People with a spinal injury who cannot move their legs need to stand up, walk, sit down and step onto a stair. They need a powered lower-limb walking exoskeleton, worn over ordinary clothes. Arms and trunk are sound, and the wearer keeps his balance on two forearm crutches. He must be able to choose among five activities himself. A companion walking behind must be able to stop the machine at once. Rehabilitation centres will fit each machine to its wearer. They expect to take 40 a year.

| Subject | Target or limit |
|---|---|
| Wearer | 1.60 to 1.90 m, up to 100 kg |
| Hip axis to knee axis | 390 to 460 mm |
| Knee axis to ankle axis | 400 to 470 mm |
| Width over the ankle bones | up to 80 mm |
| Footwear | extra-wide laced brace shoe, size 44 |
| Mass, with shoes and crutches | 25 kg at most |
| Width on the wearer, without arms and crutches | 650 mm at most |
| Peak moment to be given at each hip and knee | 125 N m |
| Load on one foot | 1,000 N |
| Moment borne at the ankle, on the ball of one foot | 150 N m |
| Hip motion | 90° flexion, 25° extension |
| Knee motion | straight to 100° |
| Ankle motion | 15° toe up |
| Walking speed | 1.6 km/h; 2.6 km/h wanted |
| Running time | 2 h at 120 W average |
| Loss of power | a knee under 60 N m gives way at 20°/s at most |
| Surroundings | 0 to 40 °C, splashing water |

The designer's answer:

**What the legs must do**

Three cases set the sizes. Rising from a chair asks 125 N m of each hip and knee. Standing on the ball of one foot puts 150 N m on the ankle: 1,000 N at 0.15 m. Walking sets the speed. At 1.6 km/h with steps of 0.5 m, a step takes 1.1 s. The knee bends 50° and straightens again in that time, which is 89°/s on average and about 140°/s at the peak of a smooth swing.

**Which joints get a motor**

Hips and knees must be driven. A driven ankle would add a 1.27 kg gear motor at each foot, 2.5 kg in all, and mass is already the hardest limit. The ankle therefore gets springs that lift the toe, and stops that carry the wearer.

The main battery weighs 1.5 kg and measures 150 x 135 x 42 mm. It does not fit a thigh pod at most 116 mm wide, and on the leg it would have to be swung at every step. It goes into a backpack with the main board.

**Keeping the drives close to the leg**

The gear motor is 167.5 mm long (gearhead 78.5, motor 71, encoder 18). Set across the hips, the two would make the machine 400 + 2 x 167.5 = 735 mm wide, over the limit. I lay each motor along the limb and turn the corner with a bevel pair. The pod then stands only 72 mm out from the plate's inner face.

The bevel pair also multiplies torque. A 52 mm planetary gearhead gives 45 N m at its peak, far too little alone. With 12 and 34 teeth the joint gets 45 x 34/12 x 0.98 = 125 N m.

| Joint | Total ratio | Continuous | Peak | Speed without load |
|---|---|---|---|---|
| Hip | 126 x 34/12 = 357 | 46 N m | 125 N m | 127°/s |
| Knee | 91 x 34/12 = 258 | 33 N m | 125 N m | 176°/s |

The knee takes the lower ratio because it moves faster in the swing.

**Carrying 125 N m through a joint**

At the middle of the bevel teeth the radius is 35.4 mm, so the teeth push with 125/0.0354 = 3.5 kN. Both gears are case-hardened 16MnCr5. The pinion runs in two tapered roller bearings. Their bore and the seat of the output shaft's top bearing are in one milled gear case, which two dowels line up with the large bearing in the plate. Shims behind both gears set the mesh.

The output shaft is 42CrMo4, 30 mm outside and 18 mm inside at the wheel. Its shear stress there is 27 MPa before the keyway is counted. Two 6 mm dowels at 19 mm radius pass the torque to the next link with 3.3 kN each, or 116 MPa of shear.

A hardened 10 mm pin in an arc slot stops each driven joint. It limits the knee to 2° beyond straight, so no software fault can bend it back any further. A polyurethane sleeve touches first.

**Plates, covers and length setting**

The thigh and shank plates carry bearings, motor, board and straps, so they are milled from 7075-T6. The rim is 22 mm high, and the floor is thinned from 5 to 2.5 mm between the places that carry load or heat. Forty a year of each hand suits milling, and no piece needs a mould for metal.

The covers are vacuum-formed ABS with 4° of draft and rounded edges, trimmed and drilled afterwards. Hip caps, top fittings and the wrist case are printed in PA12, because they need posts and pockets inside.

Sliders with M6 holes at 10 mm steps set the thigh from 425 to 465 mm and the shank from 400 to 480 mm. The thigh pod already ends close round the knee, so a shorter thigh needs a shorter plate and cover. A second size of both must follow, 425 - 390 = 35 mm shorter; how board, cable and strap holder fit it has to be worked out.

**Where the hip pushes back**

A hip that gives 125 N m needs something to push against. An upright on each side takes it to the chest, 330 mm above the hip axis: 125/0.33 = 380 N. Across its slots, at the upper dowels, the 42 x 7.94 mm foot of the upright sees about 41 MPa. 6061-T6 is enough, laser-cut and cranked on a brake.

The pelvic band is laser-cut and rolled from 9.53 mm sheet. It comes in two halves, and slots in the back plate let the hips out from 400 to 424 mm.

**An ankle that bears the wearer**

Two joint bodies stand 90 mm apart, one on each side of the foot. The open calf cuff passes little moment to the inner side, so the outer side is sized for all 150 N m. Its stop screw sits 14.5 mm from the pivot and, when turned in, takes 10.3 kN. Even with the wearer's weight simply added, the pivot carries at most 11.3 kN, or 72 MPa in double shear of a 10 mm shoulder.

The bar's neck is 16 x 12.7 mm: 150,000/(12.7 x 16²/6) = 277 MPa. That repeats at every step, too much for aluminium, so the outer bar is stainless 420 at 42 HRC. The inner bar and body are 7075-T6.

The stirrup is 6.35 mm stainless 420, bent before hardening, and runs on under the ball of the foot. The 3.04 mm footplate then only spreads the load.

Each toe spring gives 6 N/mm, compressed 12 mm with the foot level. The pair lifts with 2 x 6 x 12 x 0.0145 = 2.1 N m.

**Power, stopping and cables**

The battery holds 25.9 V x 12 Ah = 311 Wh. A small reserve pack takes over if it fails. Near 0 °C the main battery gives about a fifth less. With 10 Ah it would then last only 0.8 x 25.9 x 10/120 = 1.7 h; with 12 Ah it lasts 0.8 x 25.9 x 12/120 = 2.1 h. Its 28 cells, size 18650, hold 3 Ah each instead of 2.5 Ah. They fill the same case and weigh some 3 g more apiece, 0.1 kg in all. The fifth is a guess, so a discharge at 0 °C must confirm the size. A latching stop button on the backpack drops the relays of both legs. The wearer chooses among five activities on a radio selector at his wrist, with two keys and five lamps.

A holding brake at each joint would add mass and would lock a falling wearer stiff. Instead, each joint board shorts its motor when supply fails, and the wearer sinks slowly.

One 7 mm cable a leg carries power and data. It leaves the bottom of the pack, slides under a flap on the back plate and enters the thigh pod through an open notch. A free loop passes the knee. Slack inside the shank pod lets the foot's sensor lead follow the length setting.

Motors, gearheads, bearings, batteries, connectors, buckles, shoes and crutches are bought.

**Building and servicing it**

Each pod is built upward from its plate: stop pin and large bearing, shaft with wheel, board, then the gear case with pinion and motor. The motor flange floats until the gearhead's shaft has centred itself in the pinion, and is then screwed tight. The legs, with their straps and pads already on, bolt to the pelvic band; the trunk's belts, the pack and the wrist selector come last. Two screws free a cover, and the leads inside unplug from the boards.

**Check against the brief**

| Target | Verdict |
|---|---|
| Mass, 25 kg | Missed: about 28.7 kg estimated. The four gear motors alone are 5.1 kg. I know no cheap way to shed 3.7 kg: would the centres accept it? |
| Wearer, 1.60 to 1.90 m, 100 kg | Missed under about 1.75 m, where the thigh is too short; 100 kg, and the fit over ordinary clothes, to be tested |
| Hip to knee, 390 to 460 mm | Missed below 425 mm; met above |
| Knee to ankle, 400 to 470 mm | Met: 400 to 480 mm |
| Ankle bones, 80 mm | Met: 90 mm between the joints, and 88.8 mm inside the lined cuff above them |
| Shoe, size 44 | To be tested: stirrup and footplate take 9.4 mm under the insole |
| Width, 650 mm | Met: 540 mm, and 564 mm at the widest setting |
| 125 N m at hip and knee | To be tested: 125 N m by calculation, with no margin in the gearhead |
| 1,000 N on a foot | To be tested |
| 150 N m at the ankle | To be tested: 277 MPa in the neck, and an estimated 435 MPa in the stirrup's tongue |
| Hip motion | Met: 104° and 34° |
| Knee motion | Met: 112°, and 2° past straight |
| Toe up, 15° | Met: 20° with the stop screw backed out; turned in by 7.65 mm, it holds the foot level |
| 1.6 km/h | To be tested: needs 140°/s of the knee's 176 |
| 2.6 km/h | Missed: steps of 0.6 m need about 190°/s |
| 2 h at 120 W | To be tested: 311/120 = 2.6 h with a new, warm battery, and about 2.1 h near 0 °C. That leaves almost nothing for ageing, so the capacity at which a battery is replaced must be set, or a larger one chosen |
| Sinking on loss of power | To be tested: 13°/s estimated |
| Five activities; companion's stop | To be tested: selector and stop button are fitted, the control software is not part of this design. The moments of a step onto a stair, with one leg lifting, have yet to be worked out against the 125 N m |
| Heat and splashes | To be tested: sealed output bearings, lapped covers and a drain in each pod |
| 40 a year | Processes suit it; not costed |

The knee's speed and its motor's current pull against each other: a lower ratio would walk faster, but would draw more than the present 22 A at 125 N m. For 2.6 km/h with as much speed in hand as at 1.6, the knee's gearhead must go to 91 x 140/190 = 67 to 1. That draws 22 x 91/67 = 30 A and lets a shorted knee sink at 13 x (91/67)² = 24°/s, over the limit, so it needs a stronger motor and board too.

Neither the second thigh size nor the faster knee is in the model that follows yet. I hold its release for the thigh and the centres' answer on mass, but not for the knee.

design.py (build123d, millimetres) builds the pieces and their assembly, and ends with product, the parts list, where each made piece names the folder of its shop programs. Its other words: bodies: what moves as one, the first standing still; joins: how the copies of a body hold; joints: a tree, each at 0 in the pose drawn; stops: copies that meet at the end of a range; couples: gears, screws, belts and cables; followers: pushed along until they touch; springs: their two ends; cables: drawn only; order: each copy with the way it comes from, and how far; show: about six seconds of the product at work; stands: false if it is held, hung or bolted down; carries: the load of its use; yearly: how many are made in a year; spec: the ratings, loads, sizes and flows of such a product; drives: what moves each axis; balances: it walks, flies, swims or balances. Part 1 of 4:

FILE: design.py
import functools
import math

from build123d import *


# Skeleton. The wearer faces -x. A limb's frame has Z outward along its joint and Y up the limb; side is 1 on the left and -1 on the right.
HIP_SPAN = 400  # between the thigh plates, at the hip axes, as set here; the back plate's slots give 400 to 424
CANT = 3  # each leg leans in
THIGH, SHANK = 425, 420  # as set here; the sliders give 425 to 465 and 400 to 480
ANKLE_AHEAD = 14  # the knee axis is set back from the line of the ankle
ANKLE_HEIGHT = 104
TOE_OUT, HEEL_X = 5, -40  # the shoe turns out about its heel
HIP_RANGE, KNEE_RANGE, ANKLE_RANGE = (-34, 104), (-2, 112), (-10, 20)  # flexion and toe up are positive
HARD_STOPS = {"thigh": (-36, 106), "shank": (KNEE_RANGE[0], 114)}  # where the stop pin lands on metal
LEAN = 17  # of the pelvis
STANCE = {1: (15.5, -2, -0.5), -1: (73, 56, 20)}  # hip, knee, ankle

# Pods. hand is the side of X on which a pod is flush with its head: the front of a thigh, the rear of a shank.
HEAD_R, NARROW, CORNER_R, NECK_R = 58, 37, 14, 8
THIGH_END = ((58, -392), (30, -365), (-2, -357), (-31, -338))  # hollowed round the knee, and cut back for its flexion
SHANK_END = ((52, -338), (-14, -338), (-37, -306))
FLOOR, LEDGE, RIM, RIM_WALL, LIP = 5, 19, 22, 3, 2.5
THIN_FLOOR, SCREW_PAD_R = 2.5, 7  # between the pads that screws go into
HEAD_SLOT_R, HEAD_SLOT_W, HEAD_SLOT_Z, HEAD_SLOT_SHORT = 50.5, 8, 3, 10  # pockets round the well, which end so many degrees short of a screw
POCKET_R, BAY_R, BAY_TOP = 4, 3.5, -44
COVER_GAP, COVER_WALL, COVER_TOP, COVER_DRAFT, COVER_EDGE = 0.3, 2.1, 58.1, 4, 8
TRIM_GAP = 0.3  # under the trimmed edge of a formed piece
RIDGE_R, RIDGE_TOP, RIDGE_BLEND = 26, 70, 6
RIDGE_END = {"thigh": -301, "shank": -281}
POST_X, POST_Y = {"thigh": 10, "shank": 0}, {"thigh": -331, "shank": -312}
BLOCK_AT, BLOCK_D = (38, -56), 12
KEYS_Y, KEY_HOLE = (-88, -114), 16
SLIDER_X = {"thigh": 0, "shank": -ANKLE_AHEAD}
SLIDER_W, GROOVE_DEEP, SPINE_W, SPINE_TOP, SPINE_Y = 24, 2.5, 16, 11, -205
GROOVE_Y = {"thigh": -224, "shank": -166}
SLIDER_TAPS = {"thigh": (-245, -265, -285, -305), "shank": (-218, -238, -258, -278)}  # the first and third are used
INDEX_STEP = 10
HOLDER_AT, HOLDER_PITCH = {"thigh": (28, -184), "shank": (-10, -117)}, 64
EYE_AT, EYE_PITCH, EYE_T = (44, -98), 24, 4.76
NOTCH_W, NOTCH_Z, FOOT_NOTCH = 10, 14, (20, 4)
DRAIN_AT, DRAIN = {"thigh": (44, -372), "shank": (38, -336)}, (20, 4)  # at a pod's lowest place
NOTCHES = {"thigh": ((-33, -125, -60), (-29, -318, 180)), "shank": ((53, -96, 180),)}  # x, y, heading of the cable

# Drive, the same in all four pods but for the gearhead's ratio
DRIVE_Z = 32
MODULE, PINION_TEETH, WHEEL_TEETH, FACE_WIDTH, PRESSURE, SHIFT, BACKLASH = 2.5, 12, 34, 15, 20, 0.35, 0.25
ROOT_R = 0.3 * MODULE
SHIM = 0.5  # DIN 988, behind each gear: chosen from 0.3 to 0.7 to set the mesh; a second one under the wheel's circlip makes up 1.0
GEARHEAD_RATIO = {"hip": 126, "knee": 91}
MAIN_BEARING, TOP_BEARING, PINION_BEARING = (50, 65, 7), (25, 47, 12), (20, 42, 15)  # 6810 with C3 clearance, as both its rings are pressed; 6005; two 32004 X back to back
CUP_W, SPACER_L = 12, 7  # the tapered roller bearings' outer rings; both spacers are ground to the measured pair, for 0.03 of preload
CAGE_D, CAGE_ROOM_D = 38, 39  # a 32004 X has its cage standing out of the cup, and asks for so much room beside it
MAIN_Z, TOP_Z, FRONT_Y = 1.5, 35, -47
REAR_Y = FRONT_Y - PINION_BEARING[2] - SPACER_L
CUP_Y, NUT_Y = FRONT_Y - PINION_BEARING[2] + CUP_W, REAR_Y - PINION_BEARING[2]
WHEEL_TIGHT = 0.04  # H6/s5: the seat alone holds 200 N m, and the key backs it up
SEAT_TIGHT, HOUSING_TIGHT = 0.012, 0.01  # k6 under the inner rings, M7 round the outer ones
TOP_PLAY = 0.02  # H7 round the top bearing, whose load stands still in the gear case: the case slides on by hand
PIN_TIGHT = {"aluminium": 0.02, "steel": 0.01}  # holes for m6 pins are reamed so much under
PIN_PLAY, PIN_SLOT = 0.02, 0.6  # in the piece that slides onto them; a slot is so much longer than wide
MAIN_LIP_D, WELL_R, WELL_Z, GATE_W = 61, 44, 8.5, 38
SHAFT_END, COLLAR_D, WHEEL_Z, HUB_TOP, HUB_D, SEAT_D, SHAFT_BORE, SHAFT_DEEP = -2.5, 54, 10, 31, 44, 30, 18, 36
WEB_TOP, SHAFT_TOP, CIRCLIP_Z, SHAFT_THROAT = 15, TOP_Z + TOP_BEARING[2], HUB_TOP + SHIM, 16
MAGNET, MAGNET_Z, MAGNET_PLUG, MAGNET_NOSE = (6, 2.5), 48, (18, 5), (10, 2.5)  # magnetised across, and held 6 clear of all steel: 50 mT at the angle sensor
SHAFT_MOUTH = (25, 8)
WHEEL_KEY, PINION_KEY, KEY_TIGHT, KEY_PLAY = (8, 7, 20), (4, 4, 20), 0.02, 0.15  # DIN 6885 A: P9 in the shafts, and free in the gears, which are pressed or bonded on
OUTPUT_R = 19
OUTPUT_SCREWS = [(OUTPUT_R * math.cos(math.radians(a)), OUTPUT_R * math.sin(math.radians(a))) for a in (45, 90, 135, 225, 270, 315)]
OUTPUT_DOWELS = [(-OUTPUT_R, 0), (OUTPUT_R, 0)]
STOP_R, STOP_PIN, STOP_PIN_L, STOP_SLOT = 40, 10, 18, 10.4
STOP_SEAT = 10  # reamed so deep from the plate's inner face: the pin bears on the whole floor of the well, and its taper stands above it
BUFFER, BUFFER_SLOT, BUFFER_SQUEEZE = (13.4, 3), 14, 0.5  # the buffer meets first, and gives so much before the pin lands
CASE_R, CASE_DECK, CASE_ROOM_R, CASE_ROOM_Z, BOSS_R, BOSS_TOP, HUB_ROOM_R, HUB_ROOM_Z = 52, 28, 43.6, 24.5, 28, 53, 24, TOP_Z
NECK_W, CREST_W, CREST_TOP, PINION_ROOM_D, PINION_ROOM_Y, COLLAR_L, COLLAR_EDGE = 50, 24, 57, CAGE_ROOM_D, -26, 15, 1
CASE_SCREW_R, CASE_SCREW_ANGLES = 48, (-52, -26, 30, 90, 150, 206, 232)
CASE_SCREWS = [(CASE_SCREW_R * math.cos(math.radians(a)), CASE_SCREW_R * math.sin(math.radians(a))) for a in CASE_SCREW_ANGLES]
CASE_DOWELS = [(-CASE_SCREW_R, 0), (CASE_SCREW_R, 0)]
NECK_FOOT = 7.5  # the gear case seats on the ledge alone, and its neck hangs clear of the floor
FLANGE_Y, FLANGE_T, FLANGE_W, FLANGE_LOW, FLANGE_TOP, FLANGE_CREST = -87, 14, 56, 6, 59, 24
FLANGE_SPIGOT = (PINION_BEARING[1] - 0.4, REAR_Y - CUP_W - FLANGE_Y)  # on the rear cup, and clear of its bore, so that the flange floats by 0.2 each way
FLANGE_ROOM_Y, HEAD_ROOM_D = -93.5, 10.5  # the floor of the room for cage and nut, on which the gearhead's screws bear
FLANGE_SCREWS = [(x, z) for x in (-24, 24) for z in (-17.5, 17.5)]  # about the pinion's axis
GEARHEAD, MOTOR, ENCODER = (52, 78.5), (40, 71), (30, 18)
PILOT_D, GEARHEAD_SHAFT, GEARHEAD_PCD = 32, (12, 29.5), 40  # the face of a 52 mm planetary gearhead
PILOT_DEEP, FLANGE_THROAT = 3.2, 18  # behind the pilot's recess a web backs the screws' holes; shaft and key pass it
GEARHEAD_Y = FLANGE_Y - FLANGE_T
PINION_END, PINION_SOCKET, PINION_HOLLOW = -91, 24, (10, 44)
PINION_NUT, THREAD_RELIEF = (20, 32, 6), (18.5, 2, 0.5)  # KM 4, M20 x 1; the relief's diameter and width, and how far it reaches under the nut
KEYWAY_L, KEYWAY_RELIEF = 21, 5  # the slotting tool runs out into a cross hole

# Boards
PCB = 1.6
JOINT_BOARD, JOINT_BOARD_AT, RIB_TOP, RIB_W = (160, 28), (34, -205), 9, 8
JOINT_BOARD_HOLES = [(x, y) for x in (-62, 62) for y in (-5, 9.5)]  # a key reaches them past the gearhead
BUS_SOCKET, POWER_SOCKET, SIGNAL_SOCKET = (9.9, 21.6, 7.4), (10.2, 5.2, 10), (4.5, 9.9, 6)  # Micro-Fit 3.0 2 x 6, XT30, JST PH 4
FIVE_WAY_SOCKET = (4.5, 11.9, 6)  # JST PH 5, for the leads that carry more than 3.3 V, so that none fits a sensor's socket
BUS_PEG_D, BUS_PEG_IN, BUS_PEG_PITCH, POWER_PIN_D, POWER_PIN_PITCH = 3, 4.6, 10.7, 1.8, 5
BATTERY_SOCKET, BATTERY_PIN_D, BATTERY_PIN_PITCH = (15.5, 8.1, 16), 4.5, 7.2  # XT60
MOTOR_SOCKET_AT, ENCODER_SOCKET_AT = (0, 9), (-54, 6)
SIGNAL_SOCKETS_AT = [(-47 + 7 * k, 7) for k in range(3)]  # angle sensor, keys, foot
THERMAL_PAD = (14, 34, 4.5)  # under the motor bridge, squeezed to 4 between the board and a land of the plate
ANGLE_BOARD, ANGLE_HOLES, ANGLE_SOCKET_AT, ANGLE_WINDOW = (30, 22), [(-10.5, 0), (10.5, 0)], (0, -6), 13
KEY_BOARD, KEY_BOARD_Y, KEY_HOLES = (24, 60), -106, [(-8, 8.5), (8, 8.5)]
KEY_SOCKET_AT = (0, -26)
LEAD_SOCKET = (6, 9, 3)  # JST SH 4, side entry
TILT_BOARD, TILT_HOLES, TILT_SOCKET_AT = (24, 38), [(0, -14), (0, 14)], (-7, -5)
MAIN_BOARD, MAIN_BOARD_X, MAIN_STAND = (110, 150), 107, 10
MAIN_HOLES = [(x, y) for x in (-42, 42) for y in (-50, 50)]
MAIN_BUS_Y = (-22, 22)
MAIN_BATTERY_AT, MAIN_POWER_AT = (48, 0), [(48, -36), (48, 36)]  # battery; charger and reserve
MAIN_FUSE_AT, FUSE_PEG_D = (31, -3.6), 2.4
MAIN_SIGNAL_AT = [(-48, 64), (-48, -64)]  # tilt sensor; stop button and power switch
WRIST_BOARD, WRIST_HOLES = (56, 40), [(x, y) for x in (-24, 24) for y in (-16, 16)]
WRIST_KEYS, WRIST_LAMPS = [(-10, -8), (10, -8)], [(7 * k, 14) for k in range(-2, 3)]

# Links above the joints
LINK_IN, LINK_OUT, DISC_R, SLOT_DEEP, BUFFER_DEEP = -11, -1, 52, 8, 2.5
DISC_POCKET_W, DISC_POCKET_DEEP, DISC_POCKET_SHORT, DISC_POCKET_END = 16, 7, 30, 42  # each side of the bar, from so many degrees past the stop's slot to that angle
BRACKET_W, BRACKET_TOP, PAD_Y, PAD_Z = 62, 138, 78, 14
PAD_POCKET, PAD_POCKET_Y, PAD_POCKET_DEEP = (52, 12), 88, 15  # under the pelvic band
BAND_SCREWS = [(x, y) for x in (-9.5, 9.5) for y in (104, 124)]
CAP_SCREWS, CLAMP_PLATE = [(-34, 112), (34, 112)], (40, 38, 3.04)
KNEE_BAR_W, KNEE_BAR_TOP, TONGUE_FROM, CHANNEL_W, CHANNEL_Z = 44, 194, 76, 13, -7
KNEE_HOLDER_Y, EAR_X, EAR_Y, EAR_T, EAR_HOLE_AT, EAR_HOLE = 94, 56, (62, 118), 4, (44, 94), 9

# Pelvic frame: x to the rear, z up, from the middle of the hip axis
BAND_T, BAND_W, BAND_Z, BAND_NOSE, BAND_R, BAND_DROP = 9.53, 56, 107, -39, 92, 62
BAND_Y = HIP_SPAN / 2 + PAD_Z
BACK_X, BACK_T, BACK_PLATE, BACK_Z, BACK_SLOT = 158, 6.35, (136, 180), 40, 12
BACK_WINDOWS = [((0, -14), (64, 44)), ((0, 103), (64, 30))]
BACK_SCREWS = [(y, BAND_Z - BAND_DROP + z) for y in (14, 44) for z in (-17, 17)]
FLAP_Z, FLAP_CABLE_Y = 107, 12
UPRIGHT_T, UPRIGHT_Y, UPRIGHT_CRANK, UPRIGHT_Z, UPRIGHT_W, UPRIGHT_X = 7.94, 186, (172, 284), (94, 371), (42, 36), 30
UPRIGHT_SLOT = (103, 148)  # between its centres: the upright can be let down by 24
BAND_DOWELS = [(k * (UPRIGHT_W[0] / 2 + 3.15), y) for y in (100, 128) for k in (-1, 1)]  # pressed through the band, they flank the upright and take its moment; the lower two locate the hip bracket
BAND_DOWEL_IN, BAND_DOWEL_ROOM = 8, (6.5, 9)  # so far they reach into the bracket; the free holes of the upper two
CAP_L, CAP_Y, CAP_Z, CAP_WALL, CAP_FLANGE = 86, (74, 145), (-6, 29), 2.5, 8
CHEST_Z, WAIST_Z = 330, 100
FITTING_W, FITTING_T, FITTING_BARREL, FITTING_HALF = 38, 16, (46, 28), 41

# Straps
HOLDER_T, HOLDER_W, HOLDER_H, WING, WING_ANGLE, HOLDER_SLOT = 3.04, 38, 80, 26, 45, (12, 52)
WEB_W, WEB_T, PAD_T, LINER_T, HANDLE_T, BATTERY_PAD_T = 50, 2, 5, 6, 3, 3
HOLDER_PAD_T, HOLDER_PAD_OVER = 10, 6
LOOPS = {"thigh": (92, 100, 160), "knee": (88, 58, 128), "calf": (64, 60, 118)}  # reach to the front and rear of the holder, and inward
PADS = {"thigh": (96, -18), "knee": (84, 0), "calf": (70, -4)}  # width, and height above the strap
CHEST, WAIST = (205, 78), (108, 128)  # reach to the front and rear
BUCKLE = (78, 57, 10)

# Ankles: Y up from the pivot
ANKLE_CLEAR = 90  # between the joints: ankle bones of 80, and 5 of air a side
ANKLE_BODY, ANKLE_TOP, ANKLE_SLOT, ANKLE_ROOF, ANKLE_TAPER = (42, 60, 20), 46, 6.6, 10.5, (13, 10)  # a plain block, 4 wider than a stock orthotic joint for the stop's lever and the channels' threads
ANKLE_FACE = 8.7  # the outer face, from the middle of the slot; the inner cheek is the thicker one
ANKLE_HALF = ANKLE_CLEAR / 2 + ANKLE_BODY[2] - ANKLE_FACE
PIVOT_D, PIVOT_SHOULDER, PIVOT_THREAD = 10, 16, 8  # the shoulder lies in both cheeks: 11.3 kN at 150 N m, 72 MPa of shear
CHANNEL_X, CHANNEL_D, CHANNEL_THREAD, CHANNEL_TAP, BALL_D = 14.5, 9, 10, 20, 8.5
STOP_TIP_D, STOP_TIP_Y, STOP_THREAD_L = 8.5, 11, 10  # backed out, as set here; turned in by 7.65, it lies flat on the stirrup's land with the shank upright
BAR_T, BAR_NECK, BAR_FOOT, BAR_SCREWS, BAR_FLARE, BAR_PLAY = 7.94, 16, 16, (24, 39), (50, 58), 0.1
NECK_T, NECK_TOP, NECK_BLEND = 12.7, 62, 9.525  # the neck is thicker than the bar: 277 MPa at 150 N m
CUFF_T, CUFF_Y, CUFF_FRONT, CUFF_REAR, CUFF_SCREWS = 1.9, (56, 142), 32, 52, (72, 104)
LOCK_WASHER = (5.3, 9, 0.6)  # pressed flat under each of the cuff's screws, whose grip is short
STIRRUP_T, STIRRUP_BEND = 6.35, 9.6
STIRRUP_KNEE, STIRRUP_WAIST, STIRRUP_HEEL = -20.5, (37.8, -47), 35  # it hugs the heel inside the shoe's counter, and steps out over it
STIRRUP_LEGS = {1: (20, (10, 42), (0, 6)), -1: (13, (0, 44), (0, 13))}  # outer and inner: half width at the head, then taper and flare of the front and of the rear edge
TONGUE, HEEL_TONGUE = (162, 11), (-52, 13)  # tip and half width: the stirrup runs on under the ball of the foot and the heel, and carries the ankle's moment
BASE_WINDOW = (42, 22)  # under the pivot, where the base carries little
HUB_R, BALL_LAND, HORN_X, TOE_LAND_X = 10, -3, (20.7, 24.5), (-21.5, -25)  # the stirrup's head
SOLE_T, FOOTPLATE_T, INSOLE_T, FILLER_T = 26, 3.04, 3, 6
FOOT_SCREWS = [(x, y) for x in (-28, 135) for y in (-6.5, 6.5)]  # where the tongues are hardly bent
FOOT_SENSORS, FOOT_LEAD_AT = [(-44, 0), (152, 12)], (-36, 30)
SPRING_D, SPRING_WIRE, SPRING_COILS, SPRING_FREE, SPRING_SEAT, SPRING_SCREW_L = 8.4, 1.4, 19, 49, 41.5, 6  # the pair lifts with 2.1 N m when level; 345 to 740 MPa over the whole range
SHOE = [(SOLE_T, -70, 235, 41, 52), (42, -70, 233, 44, 53), (58, -69, 220, 47, 52), (76, -67, 170, 62, 49), (96, -64, 122, 62, 43), (118, -61, 84, 49, 35), (146, -58, 62, 41, 32)]  # height, heel, toe, half widths; the stirrup spreads its soft collar

# Backpack: X up its back, Z away from the wearer
PACK_AT, PACK_LEAN = (138, 186), 7
PACK_L, PACK_HALF, PACK_R, TRAY_DEEP, TRAY_WALL, TRAY_DRAFT, TRAY_EDGE = 440, (145, 118), (60, 80), 42, 2.5, 4, 8
SHELL_WALL = 2
SHELL_IN, SHELL_RISE, SHELL_TURNS = (120, 190, 100), (68, 52), (0, 14, 28, 42, 54, 65, 75, 84)  # its crown: drawn in at bottom, top and sides; height at bottom and top
SHIELDS, SHIELD_STEP = [(31, 396, 125, 86, 66, 0.8), (121, 362, 91, 59, 80, 1)], 2.5  # two raised panels, one on the other: foot, top and half widths at a height, and the lean of their edges
ZIP_Z, PIPING_D, ZIP_SLIDER_X = (26, 49), 5, 225
PACK_SOCKET, TILT_SOCKET = (15, 20, 30), (9, 14, 24)  # barrel, its length inside the pack, and the plug's length outside
PORT_Z, TILT_PORT_Y, SWITCH_X, CHARGE_X, STOP_X, SOUND_X, SOUND_D = 17, 56, 76, 99, 125, range(148, 190, 8), 4
BATTERY, RESERVE, BATTERY_X, CLAMP_X, CLAMP_T, CLAMP_FOOT = (150, 135, 42), (105, 35, 42), 260, (228, 292), 1.52, 100
SHOULDER_Y, SHOULDER_W, SHOULDER_T, TAPE_W = 92, 52, 5, 25
SHOULDER_RIVETS, TAPE_RIVETS, HANDLE_RIVETS = (328, 356), (42, 64), [(x, y) for x in (392, 412) for y in (-42, 42)]

# Wrist selector and crutches
WRIST_CASE, WRIST_WALL, WRIST_LOOP, WRIST_BAND_W = (62, 46, 10), 2, (64, 54), 36
WRIST_AT, WRIST_TURN = (-393, 400, 1130), (65, -143)
CRUTCH_COLLAR, CRUTCH_HUB, CRUTCH_BEND, CRUTCH_ARM, CRUTCH_KINK = 355, 805, 940, 245, 14
CRUTCH_TUBES, CRUTCH_HOLES = (19, 22), (490, 11, 19)
CRUTCH_STANDS = {1: ((-245, -435), (0, 2)), -1: ((-203, 365), (-3, -2))}  # tip on the floor; lean in and back


def sin(angle):
    return math.sin(math.radians(angle))


def cos(angle):
    return math.cos(math.radians(angle))


def tan(angle):
    return math.tan(math.radians(angle))


LOW = (Align.CENTER, Align.CENTER, Align.MIN)
HIGH = (Align.CENTER, Align.CENTER, Align.MAX)
PITCH = {2.5: 0.45, 3: 0.5, 4: 0.7, 5: 0.8, 6: 1, 8: 1.25, 10: 1, 20: 1}  # M10 and M20 are fine
CLEAR = {2.5: 2.9, 3: 3.4, 4: 4.5, 5: 5.5, 6: 6.6}


# Features that many pieces share


def on(height, spots):
    return Locations(*[(x, y, height) for x, y in spots])


def under(height, spots):
    return Locations(*[Pos(x, y, height) * Rot(180, 0, 0) for x, y in spots])


def bore(d, deep, lead_in=0.0):
    Cylinder(d / 2, deep, align=HIGH, mode=Mode.SUBTRACT)
    if lead_in:
        Cone(d / 2, d / 2 + lead_in, lead_in, align=HIGH, mode=Mode.SUBTRACT)


def tapped(d, deep):
    """A blind thread, with the tap drill's hole three pitches deeper."""
    bore(d, deep)
    bore(round(d - PITCH[d], 1), deep + 3 * PITCH[d])


def countersunk(d, deep):
    bore(CLEAR[d], deep)
    Cone(d / 2, 1.12 * d, 0.62 * d, align=HIGH, mode=Mode.SUBTRACT)


def dowel_slots(d, spots):
    """Along X, for dowels that only clock a piece which a pilot or another dowel centres."""
    with BuildSketch() as slots:
        with Locations(*spots):
            SlotCenterToCenter(PIN_SLOT, d + PIN_PLAY)
    return slots.sketch


def rounded(*corners):
    """A closed outline through corners (x, y) or (x, y, radius)."""
    with BuildSketch() as outline:
        turning = sum(a[0] * b[1] - a[1] * b[0] for a, b in zip(corners, corners[1:] + corners[:1]))
        Polygon(*[c[:2] for c in corners][:: 1 if turning > 0 else -1], align=None)
        for x, y, *radius in corners:
            if radius:
                fillet(outline.vertices().sort_by_distance((x, y, 0))[0], radius[0])
    return outline.sketch


def turned(*profile):
    """A solid of revolution about Z through (radius, z)."""
    with BuildPart() as solid:
        with BuildSketch(Plane.XZ):
            add(rounded(*profile))
        revolve(axis=Axis.Z)
    return solid.part


def course(*corners):
    """The centre line of a bent strip through corners (x, y, radius), as runs: x, y, heading, length, curvature."""
    runs, (x, y) = [], corners[0]
    for corner, after in zip(corners[1:], corners[2:] + (None,)):
        heading, length = math.atan2(corner[1] - y, corner[0] - x), math.dist((x, y), corner[:2])
        turn = (math.atan2(after[1] - corner[1], after[0] - corner[0]) - heading + math.pi) % math.tau - math.pi if after else 0
        runs.append((x, y, heading, length - (corner[2] * math.tan(abs(turn) / 2) if after else 0), 0))
        if after:
            runs.append((*station(runs[-1], runs[-1][3]), corner[2] * abs(turn), math.copysign(1 / corner[2], turn)))
            x, y, _ = station(runs[-1], runs[-1][3])
    return runs


def station(run, way, aside=0.0):
    """x, y and heading so far along a run, and so far to its left."""
    x, y, heading, _, bend = run
    chord, now = 2 * math.sin(way * bend / 2) / bend if bend else way, heading + way * bend
    return x + chord * math.cos((heading + now) / 2) - aside * math.sin(now), y + chord * math.sin((heading + now) / 2) + aside * math.cos(now), now


def stretch(runs, start, end, aside=0.0):
    """The part of a course between two distances along it, moved to its left."""
    part, gone = [], 0
    for run in runs:
        a, b, shrink = max(start - gone, 0), min(end - gone, run[3]), 1 - aside * run[4]
        if b - a > 1e-6:
            part.append((*station(run, a, aside), (b - a) * shrink, run[4] / shrink))
        gone += run[3]
    return part


def strip(runs, thickness):
    """The edge view of sheet or webbing that follows a course."""
    with BuildSketch() as edge_view:
        with BuildLine():
            for run in runs:
                for aside in (-thickness / 2, thickness / 2):
                    a, mid, b = (station(run, run[3] * f, aside)[:2] for f in (0, 0.5, 1))
                    ThreePointArc(a, mid, b) if run[4] else Line(a, b)
            for run, way in ((runs[0], 0), (runs[-1], runs[-1][3])):
                Line(*(station(run, way, aside)[:2] for aside in (-thickness / 2, thickness / 2)))
        make_face()
    return edge_view.sketch


def band(runs, thickness, width):
    with BuildPart() as piece:
        extrude(strip(runs, thickness), width / 2, both=True)
    return piece.part


def flat_board(size, holes, hole_d=3.2, corner=2, drilled=()):
    """drilled: the places and diameter of each kind of peg and pin."""
    with BuildPart() as board:
        with BuildSketch():
            RectangleRounded(*size, corner)
            with Locations(*holes):
                Circle(hole_d / 2, mode=Mode.SUBTRACT)
            for spots, d in drilled:
                with Locations(*spots):
                    Circle(d / 2, mode=Mode.SUBTRACT)
        extrude(amount=PCB)
    return board.part


# Side plates and covers


@functools.cache
def pod_body(limb, hand):
    """A pod's outline without its head."""
    end = [(hand * x, y) for x, y in (THIGH_END if limb == "thigh" else SHANK_END)]
    lean = math.degrees(math.asin((HEAD_R - abs(end[0][0])) / -end[0][1]))
    flush, narrow = (hand * HEAD_R * cos(lean), -HEAD_R * sin(lean)), (-hand * NARROW, 0)
    with BuildSketch() as outline:
        with BuildLine():
            Polyline(end[-1], narrow, flush, end[0])
            ThreePointArc(*end[:3]) if limb == "thigh" else Line(*end[:2])
            Line(*end[-2:])
        make_face()
        fillet(outline.vertices().filter_by(lambda v: v.Y < SPINE_Y), CORNER_R)
    return outline.sketch


@functools.cache
def pod_outline(limb, hand, inset=0.0):
    with BuildSketch() as outline:
        add(pod_body(limb, hand))
        Circle(HEAD_R)
        fillet(outline.vertices().sort_by_distance((-hand * NARROW, BAY_TOP, 0))[0], NECK_R)
        if inset:
            offset(amount=-inset)
    return outline.sketch


def pod_bay(limb, hand, floor):
    """The pocket for motor and board, down to that height."""
    with BuildSketch() as bay:
        add(pod_body(limb, hand))
        offset(amount=-RIM_WALL)
        with Locations((0, BAY_TOP)):
            Rectangle(3 * HEAD_R, 3 * HEAD_R, align=(Align.CENTER, Align.MIN), mode=Mode.SUBTRACT)
        if floor < SPINE_TOP:  # a spine takes the slider's screws, and the end the cover's post
            with Locations((hand * (SLIDER_X[limb] + SPINE_W / 2 - (SPINE_W if limb == "thigh" else HEAD_R) / 2), SPINE_Y)):
                Rectangle(SPINE_W if limb == "thigh" else HEAD_R, THIGH, align=(Align.CENTER, Align.MAX), mode=Mode.SUBTRACT)
            with Locations((0, POST_Y[limb] + SPINE_W + BAY_R * (floor < FLOOR))):
                Rectangle(3 * HEAD_R, THIGH, align=(Align.CENTER, Align.MAX), mode=Mode.SUBTRACT)
        if floor < RIB_TOP:
            with Locations(*[(hand * (JOINT_BOARD_AT[0] + JOINT_BOARD[1] / 2), JOINT_BOARD_AT[1] + x) for x, y in JOINT_BOARD_HOLES if y > 0]):
                Rectangle(2 * JOINT_BOARD[1], RIB_W, mode=Mode.SUBTRACT)
        if floor < (RIB_TOP if limb == "thigh" else FLOOR):  # a cross rib ties the spine to both rims
            with Locations((0, JOINT_BOARD_AT[1] + JOINT_BOARD_HOLES[0][0])):
                Rectangle(3 * HEAD_R, RIB_W, mode=Mode.SUBTRACT)
        if floor < FLOOR:  # the floor stays thick under the gear case and the thermal pad, over the slider's groove and round each screw
            with Locations((0, FLANGE_Y - SCREW_PAD_R)):
                Rectangle(3 * HEAD_R, 3 * HEAD_R, align=(Align.CENTER, Align.MIN), mode=Mode.SUBTRACT)
            with Locations((hand * SLIDER_X[limb], GROOVE_Y[limb] + THIN_FLOOR)):
                Rectangle(SLIDER_W + 2 * THIN_FLOOR, THIGH, align=(Align.CENTER, Align.MAX), mode=Mode.SUBTRACT)
            with Locations((hand * JOINT_BOARD_AT[0], JOINT_BOARD_AT[1])):
                RectangleRounded(THERMAL_PAD[0] + 2, THERMAL_PAD[1] + 2, 2, mode=Mode.SUBTRACT)
            with Locations(*holder_screws(limb, hand)):
                Circle(SCREW_PAD_R, mode=Mode.SUBTRACT)
            if limb == "thigh":
                with Locations((hand * (EYE_AT[0] + SCREW_PAD_R), EYE_AT[1])):
                    RectangleRounded(4 * SCREW_PAD_R, EYE_PITCH + 2 * SCREW_PAD_R, SCREW_PAD_R, mode=Mode.SUBTRACT)
                with Locations((0, GROOVE_Y[limb])):  # a strap across the groove's end, where the knee slider's load comes in
                    Rectangle(3 * HEAD_R, 2 * RIB_W, mode=Mode.SUBTRACT)
        offset(amount=-BAY_R)
        offset(amount=BAY_R)
    return bay.sketch


def head_slots():
    """Pockets in the ring round the wheel's well, between its screws and dowels."""
    angles = sorted((*CASE_SCREW_ANGLES, 0, 180))
    with BuildSketch() as slots:
        for start, end in zip(angles, angles[1:]):
            SlotArc(Edge.make_circle(HEAD_SLOT_R, start_angle=start + HEAD_SLOT_SHORT, end_angle=end - HEAD_SLOT_SHORT), HEAD_SLOT_W)
    return slots.sketch


def drain_outline(limb, hand):
    with BuildSketch() as outline:
        with Locations((hand * DRAIN_AT[limb][0], DRAIN_AT[limb][1])):
            SlotOverall(*DRAIN, rotation=90)
    return outline.sketch


def stop_pin_at(limb, hand):
    middle = sum(HARD_STOPS[limb]) / 2
    return -hand * STOP_R * sin(middle), -STOP_R * cos(middle)


def board_screws(hand):
    return [(hand * (JOINT_BOARD_AT[0] + y), JOINT_BOARD_AT[1] + x) for x, y in JOINT_BOARD_HOLES]


def holder_screws(limb, hand):
    return [(hand * HOLDER_AT[limb][0], HOLDER_AT[limb][1] + k * HOLDER_PITCH / 2) for k in (-1, 1)]


def eye_screws(hand):
    return [(hand * EYE_AT[0], EYE_AT[1] + k * EYE_PITCH / 2) for k in (-1, 1)]


def notches(limb, hand):
    return [Pos(hand * x, y, NOTCH_Z) * Rot(0, 0, 90 + hand * (heading - 90)) for x, y, heading in NOTCHES[limb]]


def notch_outline():
    with BuildSketch() as outline:
        SlotOverall(4 * NOTCH_W, NOTCH_W)
    return outline.sketch


@functools.cache
def side_plate(limb, hand):
    with BuildPart() as plate:
        extrude(pod_outline(limb, hand), RIM, dir=(0, 0, 1))
        with BuildSketch(Plane.XY.offset(LEDGE)):  # the cover drops into this rebate
            add(pod_outline(limb, hand, LIP))
        extrude(amount=RIM, mode=Mode.SUBTRACT)
        for floor in (SPINE_TOP, RIB_TOP, FLOOR, THIN_FLOOR):
            extrude(Pos(0, 0, floor) * pod_bay(limb, hand, floor), RIM, dir=(0, 0, 1), mode=Mode.SUBTRACT)
        extrude(Pos(0, 0, HEAD_SLOT_Z) * head_slots(), RIM, dir=(0, 0, 1), mode=Mode.SUBTRACT)
        extrude(Pos(0, 0, SPINE_TOP) * drain_outline(limb, hand), RIM, dir=(0, 0, 1), mode=Mode.SUBTRACT)
        with BuildSketch(Plane.XY.offset(WELL_Z)):  # the bevel wheel's well, open toward the pinion
            Circle(WELL_R)
            with Locations((0, -WELL_R)):
                Rectangle(GATE_W, 20)
        extrude(amount=RIM, mode=Mode.SUBTRACT)
        with Locations((0, 0, WELL_Z)):
            bore(MAIN_BEARING[1] - HOUSING_TIGHT, WELL_Z - MAIN_Z, 0.4)
            bore(MAIN_LIP_D, WELL_Z)
        with under(0, [stop_pin_at(limb, hand)]):
            bore(STOP_PIN - PIN_TIGHT["aluminium"], STOP_SEAT)
            bore(STOP_PIN - 0.2, STOP_SEAT + 1)
        with on(LEDGE, CASE_SCREWS):
            tapped(4, 9)
        with on(LEDGE, CASE_DOWELS):
            bore(4 - PIN_TIGHT["aluminium"], 6)
            bore(3.8, 8)
        for notch in notches(limb, hand):  # for the cables' sleeves
            extrude(notch * Pos(0, 0, -NOTCH_W / 2) * notch_outline(), RIM, mode=Mode.SUBTRACT)
        if limb == "shank":
            with Locations((hand * FOOT_NOTCH[0], SHANK_END[0][1], LEDGE - FOOT_NOTCH[1])):
                Box(FOOT_NOTCH[1], 3 * RIM_WALL, RIM, align=LOW, mode=Mode.SUBTRACT)
        with BuildSketch():  # the length slider's groove
            with Locations((hand * SLIDER_X[limb], GROOVE_Y[limb])):
                RectangleRounded(SLIDER_W + 0.1, THIGH, POCKET_R, align=(Align.CENTER, Align.MAX))
        extrude(amount=GROOVE_DEEP, mode=Mode.SUBTRACT)
        with on(SPINE_TOP, [(hand * SLIDER_X[limb], y) for y in SLIDER_TAPS[limb]]):
            bore(6, SPINE_TOP)
        with on(SPINE_TOP, [(hand * POST_X[limb], POST_Y[limb])]):
            bore(4, SPINE_TOP)
        with on(RIB_TOP, board_screws(hand)):
            bore(3, RIB_TOP)
        with on(FLOOR, holder_screws(limb, hand)):
            bore(5, FLOOR)
        if limb == "thigh":
            with on(FLOOR, eye_screws(hand)):
                bore(4, FLOOR)
        with under(0, [(hand * BLOCK_AT[0], BLOCK_AT[1])]):
            countersunk(4, FLOOR)
    return plate.part


def make_left_thigh_plate():
    return side_plate("thigh", -1)


def make_right_thigh_plate():
    return side_plate("thigh", 1)


def make_left_shank_plate():
    return side_plate("shank", 1)


def make_right_shank_plate():
    return side_plate("shank", -1)


@functools.cache
def pod_skin(limb, hand, wall=0.0):
    """A cover's outer body, or the room inside it."""
    with BuildPart() as skin:
        extrude(Pos(0, 0, LEDGE) * pod_outline(limb, hand, LIP + COVER_GAP + wall), COVER_TOP - LEDGE - wall, dir=(0, 0, 1), taper=COVER_DRAFT)
        fillet(skin.faces().sort_by(Axis.Z)[-1].edges(), COVER_EDGE - wall)
        with BuildPart(mode=Mode.PRIVATE) as ridge:  # over the motor, with a dome at each end
            with BuildSketch(Plane.XY.offset(RIDGE_TOP - RIDGE_R)):
                SlotCenterToCenter(-RIDGE_END[limb], 2 * (RIDGE_R - wall), rotation=90)
                split(bisect_by=Plane.YZ)
            revolve(axis=Axis((0, 0, RIDGE_TOP - RIDGE_R), (0, 1, 0)))
            split(bisect_by=Plane.XY.offset(COVER_TOP - COVER_EDGE + 2))
        add(Pos(0, RIDGE_END[limb] / 2) * ridge.part)
        fillet(skin.edges(Select.NEW), RIDGE_BLEND + wall)
    return skin.part


@functools.cache
def cover(limb, hand):
    with BuildPart() as shell:
        add(pod_skin(limb, hand))
        add(pod_skin(limb, hand, COVER_WALL), mode=Mode.SUBTRACT)
        split(bisect_by=Plane.XY.offset(LEDGE + TRIM_GAP))
        with on(RIDGE_TOP + 1, [(0, y) for y in KEYS_Y]):
            bore(KEY_HOLE, 10)
        with on(COVER_TOP, [(hand * POST_X[limb], POST_Y[limb])]):
            bore(CLEAR[4], COVER_WALL)
    return shell.part


def make_left_thigh_cover():
    return cover("thigh", -1)


def make_right_thigh_cover():
    return cover("thigh", 1)


def make_left_shank_cover():
    return cover("shank", 1)


def make_right_shank_cover():
    return cover("shank", -1)


def make_cover_block():  # cemented into the cover, with an insert for the screw from the plate
    with BuildPart() as block:
        Cylinder(BLOCK_D / 2, COVER_TOP - COVER_WALL - FLOOR, align=LOW)
        with under(0, [(0, 0)]):
            bore(5, 12)
    return block.part


# Bevel stage. Both gears are drawn with the cones' apex at the origin and the teeth below it.
CONE_LENGTH = MODULE * math.hypot(PINION_TEETH, WHEEL_TEETH) / 2


def cones(teeth):
    """Root, pitch and tip angle, in radians."""
    pitch, shift = math.asin(MODULE * teeth / 2 / CONE_LENGTH), SHIFT if teeth == PINION_TEETH else -SHIFT
    return pitch - math.atan(MODULE * (1.2 - shift) / CONE_LENGTH), pitch, pitch + math.atan(MODULE * (1 + shift) / CONE_LENGTH)


def flank(teeth, cone):
    """The line from the apex along a tooth gap's flank on that cone, a spherical involute, for the gap that is centred on +X."""
    pitch, shift = cones(teeth)[1], SHIFT if teeth == PINION_TEETH else -SHIFT
    base = math.asin(math.sin(pitch) * cos(PRESSURE))
    involute = lambda a: math.acos(math.cos(a) / math.cos(base)) / math.sin(base) - math.acos(math.tan(base) / math.tan(a)) if a > base else 0
    tooth = MODULE * (math.pi / 2 + 2 * shift * tan(PRESSURE)) - BACKLASH / 2
    half_gap = math.pi / teeth - tooth / (MODULE * teeth) - involute(pitch) + involute(cone)
    return Vector(math.sin(cone) * math.cos(half_gap), math.sin(cone) * math.sin(half_gap), -math.cos(cone))


def root_round(teeth, steps):
    """The cone on which the root's radius meets the flank, and lines from the apex along that radius, from the gap's floor upward."""
    root, radius, lean = cones(teeth)[0], ROOT_R / CONE_LENGTH, 0
    for _ in range(8):
        meets = root + radius * (1 - math.sin(lean))
        lean = math.atan2(flank(teeth, meets + 1e-4).Y - flank(teeth, meets).Y, 1e-4)
    lines = []
    for k in range(steps + 1):
        turn = (math.pi / 2 - lean) * k / steps
        cone, aside = root + radius * (1 - math.cos(turn)), flank(teeth, meets).Y - radius * (math.cos(lean) - math.sin(turn))
        lines.append(Vector(math.sqrt(math.sin(cone) ** 2 - aside**2), aside, -math.cos(cone)))
    return meets, lines


def tooth_gap(teeth):
    _, pitch, tip = cones(teeth)
    middle = Vector(math.sin(pitch), 0, -math.cos(pitch))
    meets, lines = root_round(teeth, 2)
    lines += [flank(teeth, meets + (tip - meets) * k / 8) for k in range(1, 10)]
    sections = []
    for length in (CONE_LENGTH - FACE_WIDTH - 2, CONE_LENGTH + 2):
        left = [line * (length / line.dot(middle)) for line in lines]
        right = [Vector(p.X, -p.Y, p.Z) for p in left]
        sections.append(Wire([Edge.make_three_point_arc(*left[:3]), Edge.make_spline(left[2:]), Edge.make_line(left[-1], right[-1]),
                              Edge.make_spline(right[:1:-1]), Edge.make_three_point_arc(*right[2::-1]), Edge.make_line(right[0], left[0])]))
    return Solid.make_loft(sections, ruled=True)


def cone_point(teeth, length, above_pitch):
    """Radius and z on the end face of the teeth, so far from the apex and so far above the pitch cone."""
    pitch = cones(teeth)[1]
    return length * math.sin(pitch) + above_pitch * math.cos(pitch), -length * math.cos(pitch) + above_pitch * math.sin(pitch)


def tooth_tips(teeth):
    _, pitch, tip = cones(teeth)
    return [cone_point(teeth, length, length * math.tan(tip - pitch)) for length in (CONE_LENGTH - FACE_WIDTH, CONE_LENGTH)]


def wheel_profile():
    toe, heel = tooth_tips(WHEEL_TEETH)
    back, web, top = (z - DRIVE_Z for z in (WHEEL_Z + SHIM, WEB_TOP, HUB_TOP))
    edge = cone_point(WHEEL_TEETH, CONE_LENGTH, -2 * MODULE)
    return [(SEAT_D / 2, back), (edge[0], back), edge, heel, toe, (toe[0], web), (HUB_D / 2, web), (HUB_D / 2, top), (SEAT_D / 2, top)]

def make_bevel_wheel():
    with BuildPart() as wheel:
        add(turned(*wheel_profile()))
        with PolarLocations(0, WHEEL_TEETH, -90):
            add(tooth_gap(WHEEL_TEETH), mode=Mode.SUBTRACT)
        Box(SEAT_D / 2 + 3.3, WHEEL_KEY[0] + KEY_PLAY, 2 * DRIVE_Z, align=(Align.MIN, Align.CENTER, Align.CENTER), mode=Mode.SUBTRACT)
    return wheel.part


def pinion_profile():
    toe, heel = tooth_tips(PINION_TEETH)
    seat, shoulder = (PINION_BEARING[0] + SEAT_TIGHT) / 2, 12
    crest, root, start = PINION_NUT[0] / 2, THREAD_RELIEF[0] / 2, NUT_Y - THREAD_RELIEF[2]
    relief = [(seat, start + THREAD_RELIEF[1]), (root, start + THREAD_RELIEF[1]), (root, start), (crest, start)]
    heel_root = cone_point(PINION_TEETH, CONE_LENGTH, -1.25 * MODULE)
    return [(0, toe[1]), toe, heel, (shoulder, heel_root[1]), (shoulder, FRONT_Y + SHIM), (seat, FRONT_Y + SHIM), *relief, (crest, PINION_END + 0.7), (crest - 0.7, PINION_END), (0, PINION_END)]


def make_pinion():
    with BuildPart() as pinion:
        add(turned(*pinion_profile()))
        with PolarLocations(0, PINION_TEETH, 90 + 180 / PINION_TEETH):
            add(tooth_gap(PINION_TEETH), mode=Mode.SUBTRACT)
        with under(PINION_END, [(0, 0)]):  # takes the gearhead's shaft and key; ground after hardening, in one holding with the bearings' seat
            bore(GEARHEAD_SHAFT[0] + 0.02, PINION_SOCKET, 0.3)
            bore(*PINION_HOLLOW)
        with Locations(Plane.YZ.offset(PINION_BEARING[0]) * Pos(0, PINION_END + KEYWAY_L)):
            bore(KEYWAY_RELIEF, PINION_BEARING[0])
        with Locations((0, 0, PINION_END)):
            Box(GEARHEAD_SHAFT[0] / 2 + 1.8, PINION_KEY[0] + KEY_PLAY, KEYWAY_L, align=(Align.MIN, Align.CENTER, Align.MIN), mode=Mode.SUBTRACT)
    return pinion.part


def make_pinion_spacer():  # between the inner rings
    return ring(PINION_BEARING[0] + 0.1, 25, SPACER_L)


def make_cup_spacer():  # between the outer rings
    return ring(36, PINION_BEARING[1] - 0.2, SPACER_L)


def shaft_profile():
    main, seat, top = (MAIN_BEARING[0] + SEAT_TIGHT) / 2, (SEAT_D + WHEEL_TIGHT) / 2, (TOP_BEARING[0] + SEAT_TIGHT) / 2
    groove = [(seat, CIRCLIP_Z), (14.3, CIRCLIP_Z), (14.3, CIRCLIP_Z + 1.6), (seat, CIRCLIP_Z + 1.6)]  # DIN 471, 30
    return [(0, SHAFT_TOP), (top - 0.5, SHAFT_TOP), (top, SHAFT_TOP - 0.5), (top, TOP_Z), (seat - 0.5, TOP_Z), (seat, TOP_Z - 0.5), *groove[::-1], (seat, WHEEL_Z),
            (COLLAR_D / 2, WHEEL_Z), (COLLAR_D / 2, WELL_Z), (main, WELL_Z), (main, SHAFT_END + 0.5), (main - 0.5, SHAFT_END), (0, SHAFT_END)]


def make_output_shaft():  # fast to the link above
    with BuildPart() as shaft:
        add(turned(*shaft_profile()))
        with under(SHAFT_END, [(0, 0)]):
            bore(SHAFT_BORE, SHAFT_DEEP)
            bore(*SHAFT_MOUTH)
        for spots, d in ((OUTPUT_SCREWS, 6), (OUTPUT_DOWELS, 6 - PIN_TIGHT["steel"])):
            with under(SHAFT_END, spots):
                bore(d, WHEEL_Z - SHAFT_END)
        with Locations((0, 0, SHAFT_TOP)):
            bore(SHAFT_THROAT, SHAFT_TOP)
            bore(*MAGNET_PLUG)
        with BuildSketch(Plane.YZ.offset(SEAT_D / 2 - 4)):
            with Locations((0, (WHEEL_Z + CIRCLIP_Z) / 2)):
                SlotOverall(WHEEL_KEY[2], WHEEL_KEY[0] - KEY_TIGHT, rotation=90)
        extrude(amount=5, mode=Mode.SUBTRACT)
    return shaft.part


def make_magnet_holder():  # of aluminium, so that the shaft doesn't short the magnet's field
    plug, nose = (MAGNET_PLUG[0] - 0.05) / 2, MAGNET_NOSE[0] / 2
    foot, top = SHAFT_TOP - MAGNET_PLUG[1], SHAFT_TOP + MAGNET_NOSE[1]
    with BuildPart() as holder:
        add(turned((0, foot), (plug - 0.4, foot), (plug, foot + 0.4), (plug, SHAFT_TOP), (nose, SHAFT_TOP), (nose, top), (0, top)))
        with Locations((0, 0, top)):
            bore(MAGNET[0] + 0.1, top - MAGNET_Z)
    return holder.part


def case_outline(radius):
    with BuildSketch() as outline:
        Circle(radius)
        with Locations((0, FLANGE_Y)):
            Rectangle(NECK_W, -FLANGE_Y, align=(Align.CENTER, Align.MIN))
            Rectangle(FLANGE_W, COLLAR_L, align=(Align.CENTER, Align.MIN))  # for the motor flange's screws
        offset(amount=8.5)
        offset(amount=-8.5)
    return outline.sketch


def make_gear_case():  # closes the well, and carries the top bearing and the pinion
    with BuildPart() as case:
        extrude(Pos(0, 0, NECK_FOOT) * case_outline(BOSS_R), BOSS_TOP - NECK_FOOT)
        with Locations((0, BAY_TOP - 0.5, NECK_FOOT)):  # only its neck reaches down into the bay
            Box(2 * CASE_R, 2 * CASE_R, LEDGE - NECK_FOOT, align=(Align.CENTER, Align.MIN, Align.MIN), mode=Mode.SUBTRACT)
        extrude(Pos(0, 0, LEDGE) * case_outline(CASE_R), CASE_DECK - LEDGE)
        with Locations((0, FLANGE_Y, BOSS_TOP)):
            Box(CREST_W, PINION_ROOM_Y + 3 - FLANGE_Y, CREST_TOP - BOSS_TOP, align=(Align.CENTER, Align.MIN, Align.MIN))
        with Locations(*[Pos(k * FLANGE_W / 2, FLANGE_Y, BOSS_TOP) * Rot(0, 45, 0) for k in (-1, 1)]):  # the collar's edges clear the cover
            Box(COLLAR_EDGE * math.sqrt(2), 4 * COLLAR_L, COLLAR_EDGE * math.sqrt(2), mode=Mode.SUBTRACT)
        with under(LEDGE, [(0, 0)]):
            bore(2 * CASE_ROOM_R, CASE_ROOM_Z - LEDGE)
            bore(2 * HUB_ROOM_R, HUB_ROOM_Z - LEDGE)
        with under(HUB_ROOM_Z, [(0, 0)]):
            bore(TOP_BEARING[1] + TOP_PLAY, TOP_Z + TOP_BEARING[2] - HUB_ROOM_Z, 0.4)
            bore(TOP_BEARING[1] - 4, TOP_Z + TOP_BEARING[2] + 1 - HUB_ROOM_Z)
            bore(ANGLE_WINDOW, BOSS_TOP)
        with Locations(Plane.XZ * Pos(0, DRIVE_Z, -FLANGE_Y)):
            bore(PINION_BEARING[1] - HOUSING_TIGHT, CUP_Y - FLANGE_Y, 0.5)
            bore(PINION_ROOM_D, PINION_ROOM_Y - FLANGE_Y)
            with Locations(*FLANGE_SCREWS):
                tapped(4, 12.5)
        with on(CASE_DECK, CASE_SCREWS):
            bore(CLEAR[4], CASE_DECK - LEDGE)
        with on(CASE_DECK, CASE_DOWELS[:1]):
            bore(4 + PIN_PLAY, CASE_DECK - LEDGE)
        extrude(Pos(0, 0, LEDGE) * dowel_slots(4, CASE_DOWELS[1:]), CASE_DECK - LEDGE, mode=Mode.SUBTRACT)
        with on(BOSS_TOP, ANGLE_HOLES):
            bore(3, BOSS_TOP - TOP_Z)
    return case.part


def flange_outline():
    half, crest, hip = FLANGE_W / 2, FLANGE_CREST / 2, DRIVE_Z + FLANGE_SCREWS[0][1] - 4
    return rounded((-crest, FLANGE_LOW), (crest, FLANGE_LOW), (half, hip, 4), (half, BOSS_TOP + 0.5, 4), (crest + 5, BOSS_TOP + 0.5, 7), (crest, FLANGE_TOP),
                   (-crest, FLANGE_TOP), (-crest - 5, BOSS_TOP + 0.5, 7), (-half, BOSS_TOP + 0.5, 4), (-half, hip, 4))


GEARHEAD_SCREWS = [(GEARHEAD_PCD / 2 * cos(a), GEARHEAD_PCD / 2 * sin(a)) for a in range(45, 360, 90)]


def make_motor_flange():  # it floats until the gearhead's shaft has centred itself in the pinion, and is then screwed tight; its spigot keeps the bearings in
    with BuildPart() as flange:
        extrude(Plane.XZ.offset(-FLANGE_Y) * flange_outline(), FLANGE_T)
        case_side = Plane.XZ * Pos(0, DRIVE_Z, -FLANGE_Y) * Rot(180, 0, 0)
        radius, high = FLANGE_SPIGOT[0] / 2, FLANGE_SPIGOT[1]
        with Locations(case_side):
            add(turned((0, 0), (radius, 0), (radius, high - 0.3), (radius - 0.3, high), (0, high)))
        with Locations(Plane.XZ * Pos(0, DRIVE_Z, -GEARHEAD_Y)):
            bore(PILOT_D + 0.02, PILOT_DEEP, 0.4)
            bore(FLANGE_THROAT, FLANGE_T)
            with Locations(*FLANGE_SCREWS):
                bore(CLEAR[4], FLANGE_T)
        with Locations(case_side * Pos(0, 0, high)):
            bore(CAGE_ROOM_D, FLANGE_Y + high - FLANGE_ROOM_Y)
            with Locations(*GEARHEAD_SCREWS):
                bore(CLEAR[5], FLANGE_T + high)
                bore(HEAD_ROOM_D, FLANGE_Y + high - FLANGE_ROOM_Y)
        with on(FLANGE_TOP, [(x, KEY_BOARD_Y + y) for x, y in KEY_HOLES]):
            tapped(3, 5.5)
    return flange.part


# Boards


def make_joint_board():
    pegs = [(way * (JOINT_BOARD[0] / 2 - BUS_PEG_IN), side * BUS_PEG_PITCH / 2) for way in (-1, 1) for side in (-1, 1)]
    pins = [(MOTOR_SOCKET_AT[0] + side * POWER_PIN_PITCH / 2, MOTOR_SOCKET_AT[1]) for side in (-1, 1)]
    return flat_board(JOINT_BOARD, JOINT_BOARD_HOLES, drilled=((pegs, BUS_PEG_D), (pins, POWER_PIN_D)))


def make_angle_board():
    return flat_board(ANGLE_BOARD, ANGLE_HOLES, corner=5)


def make_key_board():
    return flat_board(KEY_BOARD, KEY_HOLES)


def make_tilt_board():
    return flat_board(TILT_BOARD, TILT_HOLES, 2.7)


def make_main_board():
    pegs = [(BUS_PEG_IN - MAIN_BOARD[0] / 2, y + side * BUS_PEG_PITCH / 2) for y in MAIN_BUS_Y for side in (-1, 1)]
    pins = [(x, y + side * POWER_PIN_PITCH / 2) for x, y in MAIN_POWER_AT for side in (-1, 1)]
    posts = [(MAIN_BATTERY_AT[0], MAIN_BATTERY_AT[1] + side * BATTERY_PIN_PITCH / 2) for side in (-1, 1)]
    return flat_board(MAIN_BOARD, MAIN_HOLES, corner=4, drilled=((pegs, BUS_PEG_D), (pins, POWER_PIN_D), (posts, BATTERY_PIN_D), ([MAIN_FUSE_AT], FUSE_PEG_D)))


def make_wrist_board():
    return flat_board(WRIST_BOARD, WRIST_HOLES, 2.7, 4)


# The links that the output shafts are bolted to


def stop_slots(limb):
    """The buffer's slot, and under it the pin's: outline and depth."""
    slots = []
    for width, runner, deep in ((BUFFER_SLOT, BUFFER[0] - 2 * BUFFER_SQUEEZE, BUFFER_DEEP), (STOP_SLOT, STOP_PIN, SLOT_DEEP)):
        half = (HARD_STOPS[limb][1] - HARD_STOPS[limb][0]) / 2 - math.degrees((width - runner) / 2 / STOP_R)
        with BuildSketch() as slot:
            SlotArc(Edge.make_circle(STOP_R, start_angle=270 - half, end_angle=270 + half), width)
        slots.append((slot.sketch, deep))
    return slots


def disc_pockets(limb):
    start = (HARD_STOPS[limb][1] - HARD_STOPS[limb][0]) / 2 - 90 + DISC_POCKET_SHORT
    with BuildSketch() as pockets:
        SlotArc(Edge.make_circle(STOP_R, start_angle=start, end_angle=DISC_POCKET_END), DISC_POCKET_W)
        mirror(about=Plane.YZ)
    return pockets.sketch


def output_seat(limb):
    """Pilot, screws and dowels of an output shaft, the slots in which the stop pin runs, and two pockets."""
    with Locations((0, 0, LINK_OUT)):
        bore(MAIN_BEARING[0] + 0.03, LINK_OUT - SHAFT_END, 0.4)
    with under(LINK_IN, OUTPUT_SCREWS):
        countersunk(6, LINK_OUT - LINK_IN)
    for slot, deep in ((dowel_slots(6, OUTPUT_DOWELS), LINK_OUT - LINK_IN), *stop_slots(limb), (disc_pockets(limb), DISC_POCKET_DEEP)):
        extrude(Pos(0, 0, LINK_OUT) * slot, deep, dir=(0, 0, -1), mode=Mode.SUBTRACT)


PAD_SEAT = Rot(-CANT, 0, 0) * Pos(0, 0, PAD_Z)  # the hip bracket's face for the pelvic band, which stands upright
WAIST_SCREWS = [(0, WAIST_Z + k * HOLDER_PITCH / 2) for k in (-1, 1)]


def pad_pocket():
    with BuildSketch() as pocket:
        with Locations((0, PAD_POCKET_Y)):
            SlotOverall(*PAD_POCKET)
    return pocket.sketch


def make_hip_bracket():
    with BuildPart() as bracket:
        with BuildSketch(Plane.XY.offset(LINK_IN)) as outline:
            Circle(DISC_R)
            RectangleRounded(BRACKET_W, BRACKET_TOP, 6, align=(Align.CENTER, Align.MIN))
            fillet(outline.vertices().filter_by(lambda v: 1 < v.Y < DISC_R), 20)
        extrude(amount=LINK_OUT - LINK_IN)
        with BuildSketch(Plane.XY.offset(LINK_OUT)):
            with Locations((0, PAD_Y)):
                RectangleRounded(BRACKET_W, BRACKET_TOP - PAD_Y, 6, align=(Align.CENTER, Align.MIN))
        extrude(amount=PAD_Z)
        split(bisect_by=Plane(PAD_SEAT), keep=Keep.BOTTOM)
        output_seat("thigh")
        extrude(PAD_SEAT * pad_pocket(), -PAD_POCKET_DEEP, mode=Mode.SUBTRACT)
        with Locations(PAD_SEAT):
            with Locations(*BAND_SCREWS):
                tapped(6, 12.5)
            with Locations(BAND_DOWELS[0]):
                bore(6 + PIN_PLAY, BAND_DOWEL_ROOM[1])
                bore(5.8, BAND_DOWEL_ROOM[1] + 2)
            with Locations(*BAND_DOWELS[2:]):
                bore(*BAND_DOWEL_ROOM)
        extrude(PAD_SEAT * dowel_slots(6, BAND_DOWELS[1:2]), -BAND_DOWEL_ROOM[1], mode=Mode.SUBTRACT)
        with under(LINK_IN, WAIST_SCREWS):
            bore(5, 2 * PAD_Z)
    return bracket.part


KNEE_INDEX = [(0, THIGH + SLIDER_TAPS["thigh"][2] + INDEX_STEP * k) for k in range(5)]
KNEE_HOLDER_SCREWS = [(0, KNEE_HOLDER_Y + k * HOLDER_PITCH / 2) for k in (-1, 1)]


@functools.cache
def knee_slider(side):
    with BuildPart() as slider:
        half = KNEE_BAR_W / 2
        with BuildSketch(Plane.XY.offset(LINK_IN)) as outline:
            Circle(DISC_R)
            add(rounded(*[(side * x, *rest) for x, *rest in ((-half, 0), (half, 0), (half, EAR_Y[0], 7), (EAR_X, EAR_Y[0], 4), (EAR_X, EAR_Y[1], 4), (half, EAR_Y[1], 7), (half, KNEE_BAR_TOP, 8), (-half, KNEE_BAR_TOP, 8))]))
            fillet(outline.vertices().filter_by(lambda v: 1 < v.Y < DISC_R), 5)
        extrude(amount=LINK_OUT - LINK_IN)
        with Locations((side * half, DISC_R, LINK_IN + EAR_T)):  # the ear is thinner than the bar
            Box(EAR_X, KNEE_BAR_TOP, LINK_OUT - LINK_IN, align=(Align.MIN if side > 0 else Align.MAX, Align.MIN, Align.MIN), mode=Mode.SUBTRACT)
        with BuildSketch(Plane.XY.offset(LINK_OUT)):  # the tongue for the thigh plate's groove
            with Locations((0, TONGUE_FROM)):
                RectangleRounded(SLIDER_W, KNEE_BAR_TOP - TONGUE_FROM, POCKET_R, align=(Align.CENTER, Align.MIN))
        extrude(amount=GROOVE_DEEP - LINK_OUT)
        output_seat("shank")
        with BuildSketch(Plane.XY.offset(LINK_IN)):  # the heads lie below the face
            with Locations(KNEE_INDEX[2]):
                SlotCenterToCenter(4 * INDEX_STEP, CHANNEL_W, rotation=90)
        extrude(amount=CHANNEL_Z - LINK_IN, mode=Mode.SUBTRACT)
        with on(GROOVE_DEEP, KNEE_INDEX):
            bore(CLEAR[6], 15)
        with under(LINK_IN, KNEE_HOLDER_SCREWS):
            tapped(5, 6.5)
        with under(LINK_IN, [(side * EAR_HOLE_AT[0], EAR_HOLE_AT[1])]):
            bore(EAR_HOLE, EAR_T)
    return slider.part


def make_left_knee_slider():
    return knee_slider(1)


def make_right_knee_slider():
    return knee_slider(-1)


# Pelvic frame. Bent pieces are drawn as their edge view in XY, with their width along Z.

ARM_Y = BAND_Y + BAND_T / 2
ARM_X = BACK_X + BACK_T + BAND_T / 2
ARM_COURSE = course((BAND_NOSE, ARM_Y), (ARM_X, ARM_Y, BAND_R), (ARM_X, 3))


@functools.cache
def pelvic_arm(side):
    with BuildPart() as arm:
        extrude(strip(ARM_COURSE, BAND_T), BAND_Z + BAND_W, dir=(0, 0, 1))
        top, low, knee = BAND_Z + BAND_W / 2, BAND_Z - BAND_W / 2, ARM_Y - BAND_R - 14
        foot = BACK_SCREWS[-1][0] + 14
        rear_view = rounded((3, low - BAND_DROP, 5), (foot + 8, low - BAND_DROP, 20), (knee + 4, low, 20), (2 * ARM_Y, low), (2 * ARM_Y, top), (knee - 16, top, 20), (foot - 12, top - BAND_DROP, 20), (3, top - BAND_DROP, 5))
        extrude(Plane.YZ * rear_view, 2 * ARM_X, both=True, mode=Mode.INTERSECT)
        with Locations(Plane.ZX.offset(ARM_Y + BAND_T / 2)):
            for spots, d in ((BAND_SCREWS, CLEAR[6]), (BAND_DOWELS, 6 - PIN_TIGHT["aluminium"]), (CAP_SCREWS, 3)):
                with Locations(*[(z, x) for x, z in spots]):
                    bore(d, BAND_T)
        with Locations(Plane.YZ.offset(ARM_X + BAND_T / 2)):
            with Locations(*BACK_SCREWS):
                bore(CLEAR[6], BAND_T)
        if side > 0:
            mirror(about=Plane.XZ, mode=Mode.REPLACE)
    return arm.part


def make_left_pelvic_arm():
    return pelvic_arm(1)
